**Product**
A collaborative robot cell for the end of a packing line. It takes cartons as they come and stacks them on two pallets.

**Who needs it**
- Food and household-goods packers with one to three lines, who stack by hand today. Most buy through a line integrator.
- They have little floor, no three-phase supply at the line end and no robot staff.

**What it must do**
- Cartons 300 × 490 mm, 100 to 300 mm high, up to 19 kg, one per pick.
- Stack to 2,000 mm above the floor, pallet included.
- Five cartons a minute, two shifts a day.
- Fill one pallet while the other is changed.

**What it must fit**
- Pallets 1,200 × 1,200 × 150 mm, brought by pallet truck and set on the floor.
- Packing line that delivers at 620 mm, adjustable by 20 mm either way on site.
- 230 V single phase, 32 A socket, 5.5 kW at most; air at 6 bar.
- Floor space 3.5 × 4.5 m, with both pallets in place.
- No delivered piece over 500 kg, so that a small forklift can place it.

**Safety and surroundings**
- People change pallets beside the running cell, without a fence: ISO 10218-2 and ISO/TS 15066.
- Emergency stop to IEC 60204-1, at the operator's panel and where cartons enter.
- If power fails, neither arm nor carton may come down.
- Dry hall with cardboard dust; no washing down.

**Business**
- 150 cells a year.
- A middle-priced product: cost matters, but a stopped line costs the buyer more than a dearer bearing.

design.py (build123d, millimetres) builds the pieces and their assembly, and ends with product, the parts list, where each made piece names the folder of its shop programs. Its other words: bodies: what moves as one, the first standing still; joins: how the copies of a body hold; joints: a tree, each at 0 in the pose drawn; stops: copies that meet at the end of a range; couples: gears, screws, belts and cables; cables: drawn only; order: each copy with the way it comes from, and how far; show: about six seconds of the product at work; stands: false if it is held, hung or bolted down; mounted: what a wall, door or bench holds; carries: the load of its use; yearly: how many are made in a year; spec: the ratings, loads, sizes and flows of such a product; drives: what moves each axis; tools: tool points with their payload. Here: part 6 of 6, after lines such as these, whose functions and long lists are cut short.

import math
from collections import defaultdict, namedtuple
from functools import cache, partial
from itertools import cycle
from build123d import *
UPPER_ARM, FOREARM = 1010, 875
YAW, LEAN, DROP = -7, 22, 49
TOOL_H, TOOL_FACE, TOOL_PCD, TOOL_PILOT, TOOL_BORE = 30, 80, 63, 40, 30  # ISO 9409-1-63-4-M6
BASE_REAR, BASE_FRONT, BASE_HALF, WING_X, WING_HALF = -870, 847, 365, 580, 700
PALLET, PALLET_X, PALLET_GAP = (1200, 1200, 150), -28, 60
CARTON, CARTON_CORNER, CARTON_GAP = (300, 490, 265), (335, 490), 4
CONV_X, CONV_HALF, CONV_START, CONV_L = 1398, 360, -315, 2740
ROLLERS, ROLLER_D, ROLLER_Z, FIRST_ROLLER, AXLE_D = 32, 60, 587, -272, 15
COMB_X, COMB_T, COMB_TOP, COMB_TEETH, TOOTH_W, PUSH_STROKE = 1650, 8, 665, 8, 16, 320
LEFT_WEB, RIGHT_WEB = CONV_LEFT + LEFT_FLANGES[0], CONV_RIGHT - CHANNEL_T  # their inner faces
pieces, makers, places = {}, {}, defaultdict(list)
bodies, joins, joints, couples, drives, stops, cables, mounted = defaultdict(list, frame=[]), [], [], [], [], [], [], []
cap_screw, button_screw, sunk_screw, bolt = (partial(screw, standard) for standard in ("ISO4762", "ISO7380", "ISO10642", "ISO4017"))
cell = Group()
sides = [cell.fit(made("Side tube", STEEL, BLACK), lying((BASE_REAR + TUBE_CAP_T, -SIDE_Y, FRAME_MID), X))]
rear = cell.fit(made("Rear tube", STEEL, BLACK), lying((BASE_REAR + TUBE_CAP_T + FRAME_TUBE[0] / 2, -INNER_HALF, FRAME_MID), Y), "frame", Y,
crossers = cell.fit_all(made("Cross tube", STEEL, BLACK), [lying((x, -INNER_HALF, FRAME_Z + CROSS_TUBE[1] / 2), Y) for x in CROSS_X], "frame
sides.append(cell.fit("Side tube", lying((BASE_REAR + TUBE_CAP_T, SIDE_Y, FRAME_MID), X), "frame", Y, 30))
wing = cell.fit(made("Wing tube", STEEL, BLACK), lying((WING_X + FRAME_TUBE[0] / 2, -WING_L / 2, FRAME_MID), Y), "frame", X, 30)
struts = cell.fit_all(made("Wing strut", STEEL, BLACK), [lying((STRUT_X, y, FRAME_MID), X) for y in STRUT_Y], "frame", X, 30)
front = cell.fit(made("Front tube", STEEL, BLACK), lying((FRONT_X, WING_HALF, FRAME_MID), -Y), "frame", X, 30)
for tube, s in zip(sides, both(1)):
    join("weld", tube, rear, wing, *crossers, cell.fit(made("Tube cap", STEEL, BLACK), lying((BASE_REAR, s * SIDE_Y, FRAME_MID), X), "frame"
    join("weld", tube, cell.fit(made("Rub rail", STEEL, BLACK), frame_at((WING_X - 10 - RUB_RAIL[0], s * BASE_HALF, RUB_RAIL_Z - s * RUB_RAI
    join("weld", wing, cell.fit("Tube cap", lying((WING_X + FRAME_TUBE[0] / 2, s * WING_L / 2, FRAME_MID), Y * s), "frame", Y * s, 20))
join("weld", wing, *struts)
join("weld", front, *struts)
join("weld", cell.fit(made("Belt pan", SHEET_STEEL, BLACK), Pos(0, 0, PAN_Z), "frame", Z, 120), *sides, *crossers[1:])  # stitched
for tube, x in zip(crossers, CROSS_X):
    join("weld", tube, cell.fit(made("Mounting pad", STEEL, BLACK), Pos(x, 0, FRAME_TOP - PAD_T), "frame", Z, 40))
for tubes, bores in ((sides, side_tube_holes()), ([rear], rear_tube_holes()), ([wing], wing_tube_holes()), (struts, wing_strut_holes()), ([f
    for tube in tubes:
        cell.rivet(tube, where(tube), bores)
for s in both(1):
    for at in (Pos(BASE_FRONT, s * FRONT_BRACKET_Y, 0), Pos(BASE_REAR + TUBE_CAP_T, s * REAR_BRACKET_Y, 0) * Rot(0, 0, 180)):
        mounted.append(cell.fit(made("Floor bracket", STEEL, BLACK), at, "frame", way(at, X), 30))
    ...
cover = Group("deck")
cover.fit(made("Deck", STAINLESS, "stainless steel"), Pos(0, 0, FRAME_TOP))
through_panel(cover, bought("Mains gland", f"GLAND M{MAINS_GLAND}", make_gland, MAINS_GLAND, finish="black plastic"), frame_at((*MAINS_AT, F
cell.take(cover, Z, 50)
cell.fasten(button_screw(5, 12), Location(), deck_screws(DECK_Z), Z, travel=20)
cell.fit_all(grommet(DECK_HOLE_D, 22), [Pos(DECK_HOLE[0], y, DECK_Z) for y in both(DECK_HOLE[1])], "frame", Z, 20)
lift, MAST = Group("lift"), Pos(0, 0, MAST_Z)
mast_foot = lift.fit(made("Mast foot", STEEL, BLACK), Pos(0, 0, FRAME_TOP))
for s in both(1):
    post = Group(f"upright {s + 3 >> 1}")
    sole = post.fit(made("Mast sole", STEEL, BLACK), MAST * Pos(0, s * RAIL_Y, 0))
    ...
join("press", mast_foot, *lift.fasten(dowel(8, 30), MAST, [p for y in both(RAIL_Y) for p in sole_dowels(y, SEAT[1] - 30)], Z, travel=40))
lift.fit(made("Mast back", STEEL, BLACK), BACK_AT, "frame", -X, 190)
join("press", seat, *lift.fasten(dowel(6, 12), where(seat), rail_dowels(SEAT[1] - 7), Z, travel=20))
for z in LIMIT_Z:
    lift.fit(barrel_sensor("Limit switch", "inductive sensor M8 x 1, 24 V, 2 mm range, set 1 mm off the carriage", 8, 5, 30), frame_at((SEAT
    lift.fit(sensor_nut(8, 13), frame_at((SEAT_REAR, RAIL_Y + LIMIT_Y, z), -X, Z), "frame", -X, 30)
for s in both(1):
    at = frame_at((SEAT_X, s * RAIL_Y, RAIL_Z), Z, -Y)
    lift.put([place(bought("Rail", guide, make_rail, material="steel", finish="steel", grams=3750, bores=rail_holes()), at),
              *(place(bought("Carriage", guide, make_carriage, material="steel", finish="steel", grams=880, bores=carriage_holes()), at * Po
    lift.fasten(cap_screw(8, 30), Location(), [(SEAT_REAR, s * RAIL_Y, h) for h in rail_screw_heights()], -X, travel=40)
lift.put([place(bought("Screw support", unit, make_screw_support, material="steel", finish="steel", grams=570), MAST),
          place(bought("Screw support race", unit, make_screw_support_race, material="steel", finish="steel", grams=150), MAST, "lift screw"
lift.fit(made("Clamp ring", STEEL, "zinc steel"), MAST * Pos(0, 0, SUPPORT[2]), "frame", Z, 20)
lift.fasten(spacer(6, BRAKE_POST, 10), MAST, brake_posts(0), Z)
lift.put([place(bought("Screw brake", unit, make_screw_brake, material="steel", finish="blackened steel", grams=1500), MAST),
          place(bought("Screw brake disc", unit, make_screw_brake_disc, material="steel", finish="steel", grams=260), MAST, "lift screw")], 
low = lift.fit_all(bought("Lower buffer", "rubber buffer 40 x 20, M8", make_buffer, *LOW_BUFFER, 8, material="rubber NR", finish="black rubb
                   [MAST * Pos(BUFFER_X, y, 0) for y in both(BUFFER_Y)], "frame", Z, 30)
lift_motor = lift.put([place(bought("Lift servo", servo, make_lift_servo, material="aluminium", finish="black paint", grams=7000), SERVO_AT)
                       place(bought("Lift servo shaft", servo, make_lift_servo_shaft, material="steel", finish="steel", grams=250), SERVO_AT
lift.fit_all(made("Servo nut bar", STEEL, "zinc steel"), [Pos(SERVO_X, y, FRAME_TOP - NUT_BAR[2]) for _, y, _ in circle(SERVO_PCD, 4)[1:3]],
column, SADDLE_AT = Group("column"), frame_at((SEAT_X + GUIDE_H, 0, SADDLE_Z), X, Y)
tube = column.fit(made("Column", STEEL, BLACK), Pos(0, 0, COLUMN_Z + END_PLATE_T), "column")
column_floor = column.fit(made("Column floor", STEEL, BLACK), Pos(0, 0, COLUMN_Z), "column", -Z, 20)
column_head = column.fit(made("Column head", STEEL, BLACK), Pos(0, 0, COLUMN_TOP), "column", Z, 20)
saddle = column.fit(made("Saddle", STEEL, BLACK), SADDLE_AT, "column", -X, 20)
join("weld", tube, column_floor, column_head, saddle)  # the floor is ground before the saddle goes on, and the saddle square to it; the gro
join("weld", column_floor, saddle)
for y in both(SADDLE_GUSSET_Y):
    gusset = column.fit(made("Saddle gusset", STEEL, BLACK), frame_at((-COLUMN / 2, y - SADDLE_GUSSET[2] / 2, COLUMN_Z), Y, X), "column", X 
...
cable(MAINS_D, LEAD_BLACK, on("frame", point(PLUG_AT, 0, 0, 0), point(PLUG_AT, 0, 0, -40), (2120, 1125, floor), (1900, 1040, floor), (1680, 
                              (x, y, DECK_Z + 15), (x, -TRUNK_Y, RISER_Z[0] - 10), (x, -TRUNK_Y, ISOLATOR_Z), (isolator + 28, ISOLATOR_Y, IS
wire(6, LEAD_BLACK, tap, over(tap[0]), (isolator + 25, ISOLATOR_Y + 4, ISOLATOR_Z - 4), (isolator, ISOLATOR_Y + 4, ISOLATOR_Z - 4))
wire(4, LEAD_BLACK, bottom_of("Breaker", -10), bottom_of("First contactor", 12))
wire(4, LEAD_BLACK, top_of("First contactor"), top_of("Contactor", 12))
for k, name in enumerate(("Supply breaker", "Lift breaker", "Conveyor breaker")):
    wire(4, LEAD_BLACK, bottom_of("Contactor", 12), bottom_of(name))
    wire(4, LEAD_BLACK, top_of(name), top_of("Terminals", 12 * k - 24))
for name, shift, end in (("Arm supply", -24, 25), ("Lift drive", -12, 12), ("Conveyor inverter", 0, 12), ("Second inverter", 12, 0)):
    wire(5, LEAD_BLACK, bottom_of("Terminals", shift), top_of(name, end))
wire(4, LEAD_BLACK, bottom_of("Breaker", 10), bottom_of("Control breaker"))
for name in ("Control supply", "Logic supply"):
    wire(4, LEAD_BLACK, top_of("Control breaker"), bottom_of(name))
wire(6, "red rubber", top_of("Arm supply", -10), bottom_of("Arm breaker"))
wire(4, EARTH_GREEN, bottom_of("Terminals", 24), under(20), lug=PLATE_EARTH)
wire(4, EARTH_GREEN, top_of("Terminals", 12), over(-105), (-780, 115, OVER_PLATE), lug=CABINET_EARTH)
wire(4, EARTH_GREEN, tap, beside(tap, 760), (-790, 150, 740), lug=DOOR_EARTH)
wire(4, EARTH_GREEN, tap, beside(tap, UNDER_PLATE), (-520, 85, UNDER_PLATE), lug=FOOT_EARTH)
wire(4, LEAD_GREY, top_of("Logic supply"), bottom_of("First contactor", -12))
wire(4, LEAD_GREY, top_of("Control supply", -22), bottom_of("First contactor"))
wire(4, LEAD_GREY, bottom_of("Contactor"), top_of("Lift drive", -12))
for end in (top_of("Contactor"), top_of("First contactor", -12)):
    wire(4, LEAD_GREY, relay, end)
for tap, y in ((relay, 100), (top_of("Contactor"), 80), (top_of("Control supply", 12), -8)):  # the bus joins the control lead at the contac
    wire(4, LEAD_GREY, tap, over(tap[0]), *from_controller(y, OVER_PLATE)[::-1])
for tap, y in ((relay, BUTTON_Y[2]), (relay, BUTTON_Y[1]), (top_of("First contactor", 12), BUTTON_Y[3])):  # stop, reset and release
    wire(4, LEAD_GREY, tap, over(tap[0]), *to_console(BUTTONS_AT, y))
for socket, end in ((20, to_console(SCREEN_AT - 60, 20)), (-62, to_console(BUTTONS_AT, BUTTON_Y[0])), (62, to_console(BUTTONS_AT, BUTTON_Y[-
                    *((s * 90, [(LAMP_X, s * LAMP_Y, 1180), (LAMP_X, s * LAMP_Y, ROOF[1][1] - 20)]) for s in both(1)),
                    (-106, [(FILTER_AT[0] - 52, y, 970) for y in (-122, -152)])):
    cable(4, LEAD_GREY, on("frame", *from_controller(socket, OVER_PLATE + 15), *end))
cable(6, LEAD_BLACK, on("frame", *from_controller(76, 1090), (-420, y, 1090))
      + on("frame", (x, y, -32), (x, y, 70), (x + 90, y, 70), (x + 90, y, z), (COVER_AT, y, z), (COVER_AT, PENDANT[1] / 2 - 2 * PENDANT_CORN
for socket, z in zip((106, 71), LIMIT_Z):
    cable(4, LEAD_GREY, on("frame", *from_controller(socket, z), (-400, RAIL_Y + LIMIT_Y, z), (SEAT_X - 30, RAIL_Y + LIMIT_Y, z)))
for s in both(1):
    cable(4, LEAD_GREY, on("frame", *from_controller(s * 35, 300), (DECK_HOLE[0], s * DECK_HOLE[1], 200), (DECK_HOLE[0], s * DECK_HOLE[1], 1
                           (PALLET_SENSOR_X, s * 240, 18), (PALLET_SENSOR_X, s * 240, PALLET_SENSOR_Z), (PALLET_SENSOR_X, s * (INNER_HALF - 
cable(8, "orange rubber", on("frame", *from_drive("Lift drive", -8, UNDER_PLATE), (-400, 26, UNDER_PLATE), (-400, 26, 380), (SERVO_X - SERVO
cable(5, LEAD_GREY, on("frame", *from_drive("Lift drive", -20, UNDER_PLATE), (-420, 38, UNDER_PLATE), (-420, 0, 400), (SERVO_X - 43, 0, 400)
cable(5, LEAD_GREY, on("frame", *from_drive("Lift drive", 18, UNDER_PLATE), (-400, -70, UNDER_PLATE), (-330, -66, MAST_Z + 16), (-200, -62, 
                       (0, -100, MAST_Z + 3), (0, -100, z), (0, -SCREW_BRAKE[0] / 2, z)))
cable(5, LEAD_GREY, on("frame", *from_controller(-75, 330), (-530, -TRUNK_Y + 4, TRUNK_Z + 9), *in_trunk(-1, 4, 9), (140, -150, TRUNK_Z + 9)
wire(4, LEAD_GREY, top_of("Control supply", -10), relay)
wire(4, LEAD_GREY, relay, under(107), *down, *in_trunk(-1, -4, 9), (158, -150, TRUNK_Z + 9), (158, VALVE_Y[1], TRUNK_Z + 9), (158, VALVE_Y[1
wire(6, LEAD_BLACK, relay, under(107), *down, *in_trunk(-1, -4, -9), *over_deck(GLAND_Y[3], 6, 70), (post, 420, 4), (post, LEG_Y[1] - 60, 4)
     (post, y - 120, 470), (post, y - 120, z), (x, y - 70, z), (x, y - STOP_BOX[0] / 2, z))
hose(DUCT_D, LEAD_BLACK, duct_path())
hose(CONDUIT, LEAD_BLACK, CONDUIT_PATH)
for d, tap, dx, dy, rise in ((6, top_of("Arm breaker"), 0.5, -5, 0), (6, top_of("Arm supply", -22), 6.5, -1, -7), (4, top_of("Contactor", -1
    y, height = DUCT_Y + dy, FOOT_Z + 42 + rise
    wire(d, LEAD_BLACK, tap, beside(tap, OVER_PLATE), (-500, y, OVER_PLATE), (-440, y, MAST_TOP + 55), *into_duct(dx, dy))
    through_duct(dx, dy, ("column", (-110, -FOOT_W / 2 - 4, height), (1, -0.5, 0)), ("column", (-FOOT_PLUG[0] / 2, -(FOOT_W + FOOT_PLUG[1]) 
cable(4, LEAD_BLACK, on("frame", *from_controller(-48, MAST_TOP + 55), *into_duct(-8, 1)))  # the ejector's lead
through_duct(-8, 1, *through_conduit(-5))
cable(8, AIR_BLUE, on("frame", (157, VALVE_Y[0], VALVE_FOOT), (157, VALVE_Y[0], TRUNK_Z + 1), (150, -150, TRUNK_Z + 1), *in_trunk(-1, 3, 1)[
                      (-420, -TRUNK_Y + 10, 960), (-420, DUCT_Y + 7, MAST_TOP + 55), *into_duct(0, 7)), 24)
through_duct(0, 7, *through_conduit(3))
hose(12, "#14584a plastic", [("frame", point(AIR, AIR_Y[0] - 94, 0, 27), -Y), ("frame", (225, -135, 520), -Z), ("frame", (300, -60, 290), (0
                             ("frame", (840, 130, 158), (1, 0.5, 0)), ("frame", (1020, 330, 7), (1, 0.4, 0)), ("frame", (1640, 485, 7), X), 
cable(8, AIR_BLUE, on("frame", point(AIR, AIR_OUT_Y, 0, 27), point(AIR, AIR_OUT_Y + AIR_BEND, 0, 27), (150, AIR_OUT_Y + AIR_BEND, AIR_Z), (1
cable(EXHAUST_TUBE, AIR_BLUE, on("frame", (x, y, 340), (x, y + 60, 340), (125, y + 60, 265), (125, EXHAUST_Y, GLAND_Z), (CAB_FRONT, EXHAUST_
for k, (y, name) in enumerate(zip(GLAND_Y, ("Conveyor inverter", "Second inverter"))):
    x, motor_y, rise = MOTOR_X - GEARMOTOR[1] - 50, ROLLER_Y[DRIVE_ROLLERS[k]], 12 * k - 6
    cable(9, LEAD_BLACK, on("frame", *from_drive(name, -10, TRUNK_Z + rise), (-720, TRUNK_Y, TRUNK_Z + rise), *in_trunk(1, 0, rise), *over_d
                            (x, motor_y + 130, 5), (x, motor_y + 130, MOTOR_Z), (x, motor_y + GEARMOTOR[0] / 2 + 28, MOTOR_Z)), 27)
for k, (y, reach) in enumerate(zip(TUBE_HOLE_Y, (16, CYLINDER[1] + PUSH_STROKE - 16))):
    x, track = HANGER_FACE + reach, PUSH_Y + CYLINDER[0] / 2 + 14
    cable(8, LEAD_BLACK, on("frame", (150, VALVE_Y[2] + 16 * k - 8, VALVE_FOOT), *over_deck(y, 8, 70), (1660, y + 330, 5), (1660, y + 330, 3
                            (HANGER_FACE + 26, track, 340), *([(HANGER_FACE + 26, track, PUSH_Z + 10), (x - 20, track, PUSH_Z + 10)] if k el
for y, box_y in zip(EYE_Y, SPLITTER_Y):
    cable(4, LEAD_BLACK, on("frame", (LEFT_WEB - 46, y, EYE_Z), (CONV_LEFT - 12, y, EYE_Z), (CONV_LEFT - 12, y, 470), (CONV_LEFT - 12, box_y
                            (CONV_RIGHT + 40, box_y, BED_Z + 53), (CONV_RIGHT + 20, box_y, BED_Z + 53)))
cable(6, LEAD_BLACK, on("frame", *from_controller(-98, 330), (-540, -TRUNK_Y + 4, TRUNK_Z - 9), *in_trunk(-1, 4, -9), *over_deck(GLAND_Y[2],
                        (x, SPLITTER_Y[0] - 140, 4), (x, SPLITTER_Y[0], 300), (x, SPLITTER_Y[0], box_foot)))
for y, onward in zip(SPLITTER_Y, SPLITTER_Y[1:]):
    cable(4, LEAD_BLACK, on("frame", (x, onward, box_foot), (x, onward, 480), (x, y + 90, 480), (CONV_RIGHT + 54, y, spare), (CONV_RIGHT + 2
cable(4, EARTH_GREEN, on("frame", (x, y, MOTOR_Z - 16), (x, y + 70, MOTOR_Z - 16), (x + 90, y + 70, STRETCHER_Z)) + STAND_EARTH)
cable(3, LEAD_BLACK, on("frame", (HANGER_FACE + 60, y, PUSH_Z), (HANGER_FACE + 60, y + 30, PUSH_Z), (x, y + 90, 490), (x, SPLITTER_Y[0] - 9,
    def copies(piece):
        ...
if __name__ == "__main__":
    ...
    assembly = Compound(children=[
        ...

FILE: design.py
        *copies("Ball screw"),  # Ball screw
        *copies("Ball nut"),  # Ball nut
        *copies("Key for 25"),  # Key for 25
        *copies("Screw lock nut"),  # Screw lock nut
        *copies("Cap screw M6x55"),  # Cap screw M6x55
        *copies("Mast tie"),  # Mast tie
        *copies("Upper buffer"),  # Upper buffer
        *copies("Duct fitting 19"),  # Duct fitting 19
        *copies("Ring nut M32"),  # Ring nut M32
        *copies("Cap screw M6x25"),  # Cap screw M6x25
        *copies("Key for 20"),  # Key for 20
        *copies("Screw pulley"),  # Screw pulley
        *copies("Set screw M5x6"),  # Set screw M5x6
        *copies("Key for 19"),  # Key for 19
        *copies("Servo pulley"),  # Servo pulley
        *copies("Lift belt"),  # Lift belt
        *copies("Cap screw M12x50"),  # Cap screw M12x50
        *copies("Cabinet plinth"),  # Cabinet plinth
        *copies("Cabinet roof"),  # Cabinet roof
        *copies("Cabinet rear"),  # Cabinet rear
        *copies("Cabinet near side"),  # Cabinet near side
        *copies("Cabinet far side"),  # Cabinet far side
        *copies("Cabinet front"),  # Cabinet front
        *copies("Backplate strap"),  # Backplate strap
        *copies("Lead trunk"),  # Lead trunk
        *copies("Mains riser"),  # Mains riser
        *copies("Trunk bush"),  # Trunk bush
        *copies("Hinge pin leaf"),  # Hinge pin leaf
        *copies("Rivet nut M4"),  # Rivet nut M4
        *copies("Touchscreen"),  # Touchscreen
        *copies("Button screw M4x16"),  # Button screw M4x16
        *copies("Service cover"),  # Service cover
        *copies("Button screw M4x10"),  # Button screw M4x10
        *copies("Pallet button"),  # Pallet button
        *copies("Ring nut M22"),  # Ring nut M22
        *copies("Reset button"),  # Reset button
        *copies("Stop button"),  # Stop button
        *copies("Release switch"),  # Release switch
        *copies("Lamp base"),  # Lamp base
        *copies("Lamp dome"),  # Lamp dome
        *copies("Cable gland"),  # Cable gland
        *copies("Ring nut M16"),  # Ring nut M16
        *copies("Exhaust silencer"),  # Exhaust silencer
        *copies("Column wiper"),  # Column wiper
        *copies("Grommet 14"),  # Grommet 14
        *copies("Grommet 40"),  # Grommet 40
        *copies("Air unit"),  # Air unit
        *copies("Regulator bonnet"),  # Regulator bonnet
        *copies("Button screw M4x12"),  # Button screw M4x12
        *copies("Air inlet"),  # Air inlet
        *copies("Air outlet"),  # Air outlet
        *copies("Valve block"),  # Valve block
        *copies("Button screw M6x12"),  # Button screw M6x12
        *copies("Backplate"),  # Backplate
        *copies("Robot controller"),  # Robot controller
        *copies("Button screw M4x6"),  # Button screw M4x6
        *copies("Arm supply"),  # Arm supply
        *copies("Lift drive"),  # Lift drive
        *copies("Conveyor inverter"),  # Conveyor inverter
        *copies("Wire duct"),  # Wire duct
        *copies("Side duct"),  # Side duct
        *copies("Mounting rail"),  # Mounting rail
        *copies("Arm breaker"),  # Arm breaker
        *copies("Logic supply"),  # Logic supply
        *copies("Control supply"),  # Control supply
        *copies("Terminals"),  # Terminals
        *copies("Safety relay"),  # Safety relay
        *copies("Contactor"),  # Contactor
        *copies("Conveyor breaker"),  # Conveyor breaker
        *copies("Lift breaker"),  # Lift breaker
        *copies("Supply breaker"),  # Supply breaker
        *copies("Control breaker"),  # Control breaker
        *copies("Breaker"),  # Breaker
        *copies("Button screw M6x10"),  # Button screw M6x10
        *copies("Door seal"),  # Door seal
        *copies("Door"),  # Door
        *copies("Hinge socket leaf"),  # Hinge socket leaf
        *copies("Lock"),  # Lock
        *copies("Lock spindle"),  # Lock spindle
        *copies("Lock tongue"),  # Lock tongue
        *copies("Button screw M5x8"),  # Button screw M5x8
        *copies("Isolator"),  # Isolator
        *copies("Filter fan"),  # Filter fan
        *copies("Inlet filter"),  # Inlet filter
        *copies("Cabinet cleat"),  # Cabinet cleat
        *copies("Wide washer"),  # Wide washer
        *copies("Side hatch"),  # Side hatch
        *copies("Hatch handle"),  # Hatch handle
        *copies("Teach pendant"),  # Teach pendant
        *copies("Duct bracket"),  # Duct bracket
        *copies("Duct fitting 10"),  # Duct fitting 10
        *copies("Conduit holder"),  # Conduit holder
        *copies("Base housing"),  # Base housing
        *copies("Large circular spline"),  # Large circular spline
        *copies("Large flexspline"),  # Large flexspline
        *copies("Large wave generator"),  # Large wave generator
        *copies("Large motor carrier"),  # Large motor carrier
        *copies("Cap screw M6x45"),  # Cap screw M6x45
        *copies("Large rotor shaft"),  # Large rotor shaft
        *copies("Bearing 6909 outer ring"),  # Bearing 6909 outer ring
        *copies("Bearing 6909 inner ring"),  # Bearing 6909 inner ring
        *copies("Large stator"),  # Large stator
        *copies("Large rotor magnets"),  # Large rotor magnets
        *copies("Bearing 6808 outer ring"),  # Bearing 6808 outer ring
        *copies("Bearing 6808 inner ring"),  # Bearing 6808 inner ring
        *copies("Large rear plate"),  # Large rear plate
        *copies("Cap screw M4x16"),  # Cap screw M4x16
        *copies("Large lead holder"),  # Large lead holder
        *copies("Cap screw M4x25"),  # Cap screw M4x25
        *copies("Large inner seal"),  # Large inner seal
        *copies("Large lip seal"),  # Large lip seal
        *copies("Arm foot"),  # Arm foot
        *copies("Bearing 6826 outer ring"),  # Bearing 6826 outer ring
        *copies("Bearing 6826 inner ring"),  # Bearing 6826 inner ring
        *copies("Cap screw M10x35"),  # Cap screw M10x35
        *copies("Large hollow shaft"),  # Large hollow shaft
        *copies("Large brake"),  # Large brake
        *copies("Large brake disc"),  # Large brake disc
        *copies("Cap screw M4x30"),  # Cap screw M4x30
        *copies("Large encoder head"),  # Large encoder head
        *copies("Large motor encoder ring"),  # Large motor encoder ring
        *copies("Large output encoder ring"),  # Large output encoder ring
        *copies("Cap screw M3x16"),  # Cap screw M3x16
        *copies("Bearing 6805 outer ring"),  # Bearing 6805 outer ring
        *copies("Bearing 6805 inner ring"),  # Bearing 6805 inner ring
        *copies("Large bell"),  # Large bell
        *copies("Cap screw M4x55"),  # Cap screw M4x55
        *copies("Lead insert 22 for 6"),  # Lead insert 22 for 6
        *copies("Big gap pad"),  # Big gap pad
        *copies("Spacer ring M4"),  # Spacer ring M4
        *copies("Big drive board"),  # Big drive board
        *copies("Grommet 21"),  # Grommet 21
        *copies("Spacer M4x12"),  # Spacer M4x12
        *copies("Large housing"),  # Large housing
        *copies("Large output flange"),  # Large output flange
        *copies("Medium housing"),  # Medium housing
        *copies("Medium circular spline"),  # Medium circular spline
        *copies("Medium flexspline"),  # Medium flexspline
        *copies("Medium wave generator"),  # Medium wave generator
        *copies("Medium motor carrier"),  # Medium motor carrier
        *copies("Cap screw M5x35"),  # Cap screw M5x35
        *copies("Medium rotor shaft"),  # Medium rotor shaft
        *copies("Bearing 6907 outer ring"),  # Bearing 6907 outer ring
        *copies("Bearing 6907 inner ring"),  # Bearing 6907 inner ring
        *copies("Medium stator"),  # Medium stator
        *copies("Medium rotor magnets"),  # Medium rotor magnets
        *copies("Bearing 6806 outer ring"),  # Bearing 6806 outer ring
        *copies("Bearing 6806 inner ring"),  # Bearing 6806 inner ring
        *copies("Medium rear plate"),  # Medium rear plate
        *copies("Medium lead holder"),  # Medium lead holder
        *copies("Medium inner seal"),  # Medium inner seal
        *copies("Medium lip seal"),  # Medium lip seal
        *copies("Medium output flange"),  # Medium output flange
        *copies("Medium hollow shaft"),  # Medium hollow shaft
        *copies("Medium brake"),  # Medium brake
        *copies("Medium brake disc"),  # Medium brake disc
        *copies("Medium encoder head"),  # Medium encoder head
        *copies("Medium motor encoder ring"),  # Medium motor encoder ring
        *copies("Medium output encoder ring"),  # Medium output encoder ring
        *copies("Bearing 6804 outer ring"),  # Bearing 6804 outer ring
        *copies("Bearing 6804 inner ring"),  # Bearing 6804 inner ring
        *copies("Medium bell"),  # Medium bell
        *copies("Cap screw M4x45"),  # Cap screw M4x45
        *copies("Lead insert 22 for 3"),  # Lead insert 22 for 3
        *copies("Small housing"),  # Small housing
        *copies("Small circular spline"),  # Small circular spline
        *copies("Small flexspline"),  # Small flexspline
        *copies("Small wave generator"),  # Small wave generator
        *copies("Small motor carrier"),  # Small motor carrier
        *copies("Small rotor shaft"),  # Small rotor shaft
        *copies("Small stator"),  # Small stator
        *copies("Small rotor magnets"),  # Small rotor magnets
        *copies("Small rear plate"),  # Small rear plate
        *copies("Small lead holder"),  # Small lead holder
        *copies("Cap screw M3x25"),  # Cap screw M3x25
        *copies("Small inner seal"),  # Small inner seal
        *copies("Small lip seal"),  # Small lip seal
        *copies("Small output flange"),  # Small output flange
        *copies("Small hollow shaft"),  # Small hollow shaft
        *copies("Small brake"),  # Small brake
        *copies("Small brake disc"),  # Small brake disc
        *copies("Small encoder head"),  # Small encoder head
        *copies("Small motor encoder ring"),  # Small motor encoder ring
        *copies("Small output encoder ring"),  # Small output encoder ring
        *copies("Bearing 6801 outer ring"),  # Bearing 6801 outer ring
        *copies("Bearing 6801 inner ring"),  # Bearing 6801 inner ring
        *copies("Small bell"),  # Small bell
        *copies("Cap screw M3x40"),  # Cap screw M3x40
        *copies("Lead insert 14 for 3"),  # Lead insert 14 for 3
        *copies("Small gap pad"),  # Small gap pad
        *copies("Spacer ring M3"),  # Spacer ring M3
        *copies("Small drive board"),  # Small drive board
        *copies("Grommet 13"),  # Grommet 13
        *copies("Spacer M3x12"),  # Spacer M3x12
        *copies("Tool housing"),  # Tool housing
        *copies("Tool output flange"),  # Tool output flange
        *copies("Upper tube"),  # Upper tube
        *copies("Conduit strap 120"),  # Conduit strap 120
        *copies("Shoulder tube end"),  # Shoulder tube end
        *copies("Elbow tube end"),  # Elbow tube end
        *copies("Forearm tube"),  # Forearm tube
        *copies("Conduit strap 90"),  # Conduit strap 90
        *copies("Forearm root"),  # Forearm root
        *copies("Wrist tube end"),  # Wrist tube end
        *copies("Tool flange"),  # Tool flange
        *copies("Dowel 4x8"),  # Dowel 4x8
        *copies("Sealing plug"),  # Sealing plug
        *copies("Cap screw M12x45"),  # Cap screw M12x45
        *copies("Foot plug"),  # Foot plug
        *copies("Countersunk screw M6x20"),  # Countersunk screw M6x20
        *copies("Large band"),  # Large band
        *copies("Medium band"),  # Medium band
        *copies("Medium black band"),  # Medium black band
        *copies("Countersunk screw M5x16"),  # Countersunk screw M5x16
        *copies("Small band"),  # Small band
        *copies("Cap screw M5x16"),  # Cap screw M5x16
        *copies("Large cap O-ring"),  # Large cap O-ring
        *copies("Base cap"),  # Base cap
        *copies("Cap screw M4x10"),  # Cap screw M4x10
        *copies("Shoulder cap"),  # Shoulder cap
        *copies("Medium cap O-ring"),  # Medium cap O-ring
        *copies("Elbow cap"),  # Elbow cap
        *copies("Roll cap"),  # Roll cap

        *copies("Small cap O-ring"),  # Small cap O-ring
        *copies("Wrist cap"),  # Wrist cap
        *copies("Cap screw M3x8"),  # Cap screw M3x8
        *copies("Tool cap"),  # Tool cap
        *copies("Gripper plate"),  # Gripper plate
        *copies("Gripper post"),  # Gripper post
        *copies("Post gusset"),  # Post gusset
        *copies("Vacuum bar"),  # Vacuum bar
        *copies("Bar gasket"),  # Bar gasket
        *copies("Bar cap"),  # Bar cap
        *copies("Button screw M5x20"),  # Button screw M5x20
        *copies("Cup stem"),  # Cup stem
        *copies("Suction cup"),  # Suction cup
        *copies("Elbow fitting"),  # Elbow fitting
        *copies("Button screw M5x16"),  # Button screw M5x16
        *copies("Ejector"),  # Ejector
        *copies("Button screw M5x10"),  # Button screw M5x10
        *copies("Conduit fitting"),  # Conduit fitting
        *copies("Leg"),  # Leg
        *copies("Leg head"),  # Leg head
        *copies("Leg sole"),  # Leg sole
        *copies("Cross brace"),  # Cross brace
        *copies("Long stretcher"),  # Long stretcher
        *copies("Short stretcher"),  # Short stretcher
        *copies("Levelling foot"),  # Levelling foot
        *copies("Nut M16"),  # Nut M16
        *copies("Left channel"),  # Left channel
        *copies("Channel tab"),  # Channel tab
        *copies("Stop box"),  # Stop box
        *copies("Stop box button"),  # Stop box button
        *copies("Cap screw M10x16"),  # Cap screw M10x16
        *copies("Right channel"),  # Right channel
        *copies("Channel end"),  # Channel end
        *copies("Cylinder hanger"),  # Cylinder hanger
        *copies("Pusher cylinder"),  # Pusher cylinder
        *copies("Pusher piston"),  # Pusher piston
        *copies("Cap screw M8x16"),  # Cap screw M8x16
        *copies("Pusher carrier"),  # Pusher carrier
        *copies("Rod nut"),  # Rod nut
        *copies("Linear bush"),  # Linear bush
        *copies("Guide rod"),  # Guide rod
        *copies("Rod hanger"),  # Rod hanger
        *copies("Button screw M8x16"),  # Button screw M8x16
        *copies("Nut M8"),  # Nut M8
        *copies("Button screw M8x12"),  # Button screw M8x12
        *copies("Motor plate"),  # Motor plate
        *copies("Chain cover"),  # Chain cover
        *copies("Gearmotor"),  # Gearmotor
        *copies("Gearmotor shaft"),  # Gearmotor shaft
        *copies("Key for 15"),  # Key for 15
        *copies("Motor sprocket"),  # Motor sprocket
        *copies("Spacer M5x55"),  # Spacer M5x55
        *copies("Roller"),  # Roller
        *copies("Roller axle"),  # Roller axle
        *copies("Drive roller"),  # Drive roller
        *copies("Drive roller axle"),  # Drive roller axle
        *copies("Sleeved roller"),  # Sleeved roller
        *copies("Sleeved roller axle"),  # Sleeved roller axle
        *copies("Bolt M8x16"),  # Bolt M8x16
        *copies("Pusher comb"),  # Pusher comb
        *copies("Button screw M6x16"),  # Button screw M6x16
        *copies("Drive chain"),  # Drive chain
        *copies("Roller chain"),  # Roller chain
        *copies("Chain box"),  # Chain box
        *copies("Box window"),  # Box window
        *copies("Finger strip"),  # Finger strip
        *copies("Chain guard"),  # Chain guard
        *copies("Carton guide"),  # Carton guide
        *copies("End stop"),  # End stop
        *copies("Nip bar"),  # Nip bar
        *copies("Splitter box"),  # Splitter box
        *copies("Button screw M4x25"),  # Button screw M4x25
        *copies("Carton sensor"),  # Carton sensor
        *copies("Pallet"),  # Pallet
        *copies("Carton"),  # Carton
        *copies("Mains plug"),  # Mains plug
    ])


def cups_at(x, y, z, rise=0, turn=0, roll=0):
    """The joint values that put the cups, level, at a point of the cell."""
    offset = HAND.dot(ASIDE)
    out, up = math.sqrt(x * x + y * y - offset ** 2), z + HAND.Z - TOOL_POINT.Z - SHOULDER.Z - rise
    bent = math.acos((out ** 2 + up ** 2 - UPPER_ARM ** 2 - FOREARM ** 2) / (2 * UPPER_ARM * FOREARM))
    lean = math.atan2(out, up) - math.atan2(FOREARM * math.sin(bent), UPPER_ARM + FOREARM * math.cos(bent))
    base, shoulder, elbow = math.degrees(math.atan2(y, x) - math.atan2(offset, out)) - YAW, math.degrees(lean) - LEAN, math.degrees(bent) - BENT
    return {"lift": rise, **{axis: round(angle, 1) for axis, angle in zip(AXES, (base, shoulder, elbow, roll, shoulder + elbow, base + turn))}}


PICK = (LEFT_WEB + CARTON[0] / 2, CONV_START + CARTON[1] / 2, ROLLER_Z + ROLLER_D / 2 + CARTON[2])
PLACE = (PALLET_X + 250, -BASE_HALF - PALLET_GAP - 500, PALLET[2] + CARTON[2])

product = {
    "name": "Collaborative palletizing cell",
    "yearly": 150,
    "pieces": pieces,
    "bodies": bodies,
    "joins": joins,
    "joints": joints,
    "stops": stops,
    "couples": couples,
    "drives": drives,
    "tools": [{"on": "Gripper plate-1", "at": TOOL_POINT, "payload_kg": 19}],
    "cables": cables,
    "order": cell.steps,
    "stands": False,
    "mounted": mounted + pallets,  # the brackets are anchored; the conveyor's feet and the pallets only stand on the floor
    "show": [
        {"move": {"zone 1 motor": 720, "zone 2 motor": 720, "pusher": PUSH_STROKE, **cups_at(*PICK[:2], PICK[2] + 200)}, "seconds": 1.2},
        {"move": {"pusher": 0, **cups_at(*PICK)}, "seconds": 0.6},
        {"move": cups_at(*PICK[:2], PICK[2] + 500, rise=320), "seconds": 1.2},
        {"move": cups_at(*PLACE[:2], PLACE[2] + 750, rise=200, turn=90, roll=12), "seconds": 1.4},
        {"move": cups_at(*PLACE, turn=90), "seconds": 1.1},
        {"move": cups_at(*PLACE[:2], PLACE[2] + 800, turn=90), "seconds": 0.7},
        {"move": dict.fromkeys(AXES, 0), "seconds": 1}],
    "carries": [{"on": ["Vacuum bar-1", "Vacuum bar-2"], "newtons": 190}],
    "spec": {"grams": 615000, "volts": 230, "watts": 5500, "flows": [VACUUM], "mates": [["Tool flange-1", f"PCD {TOOL_PCD}"]]},  # the mass is an estimate: 435 kg of station, 180 of conveyor
}
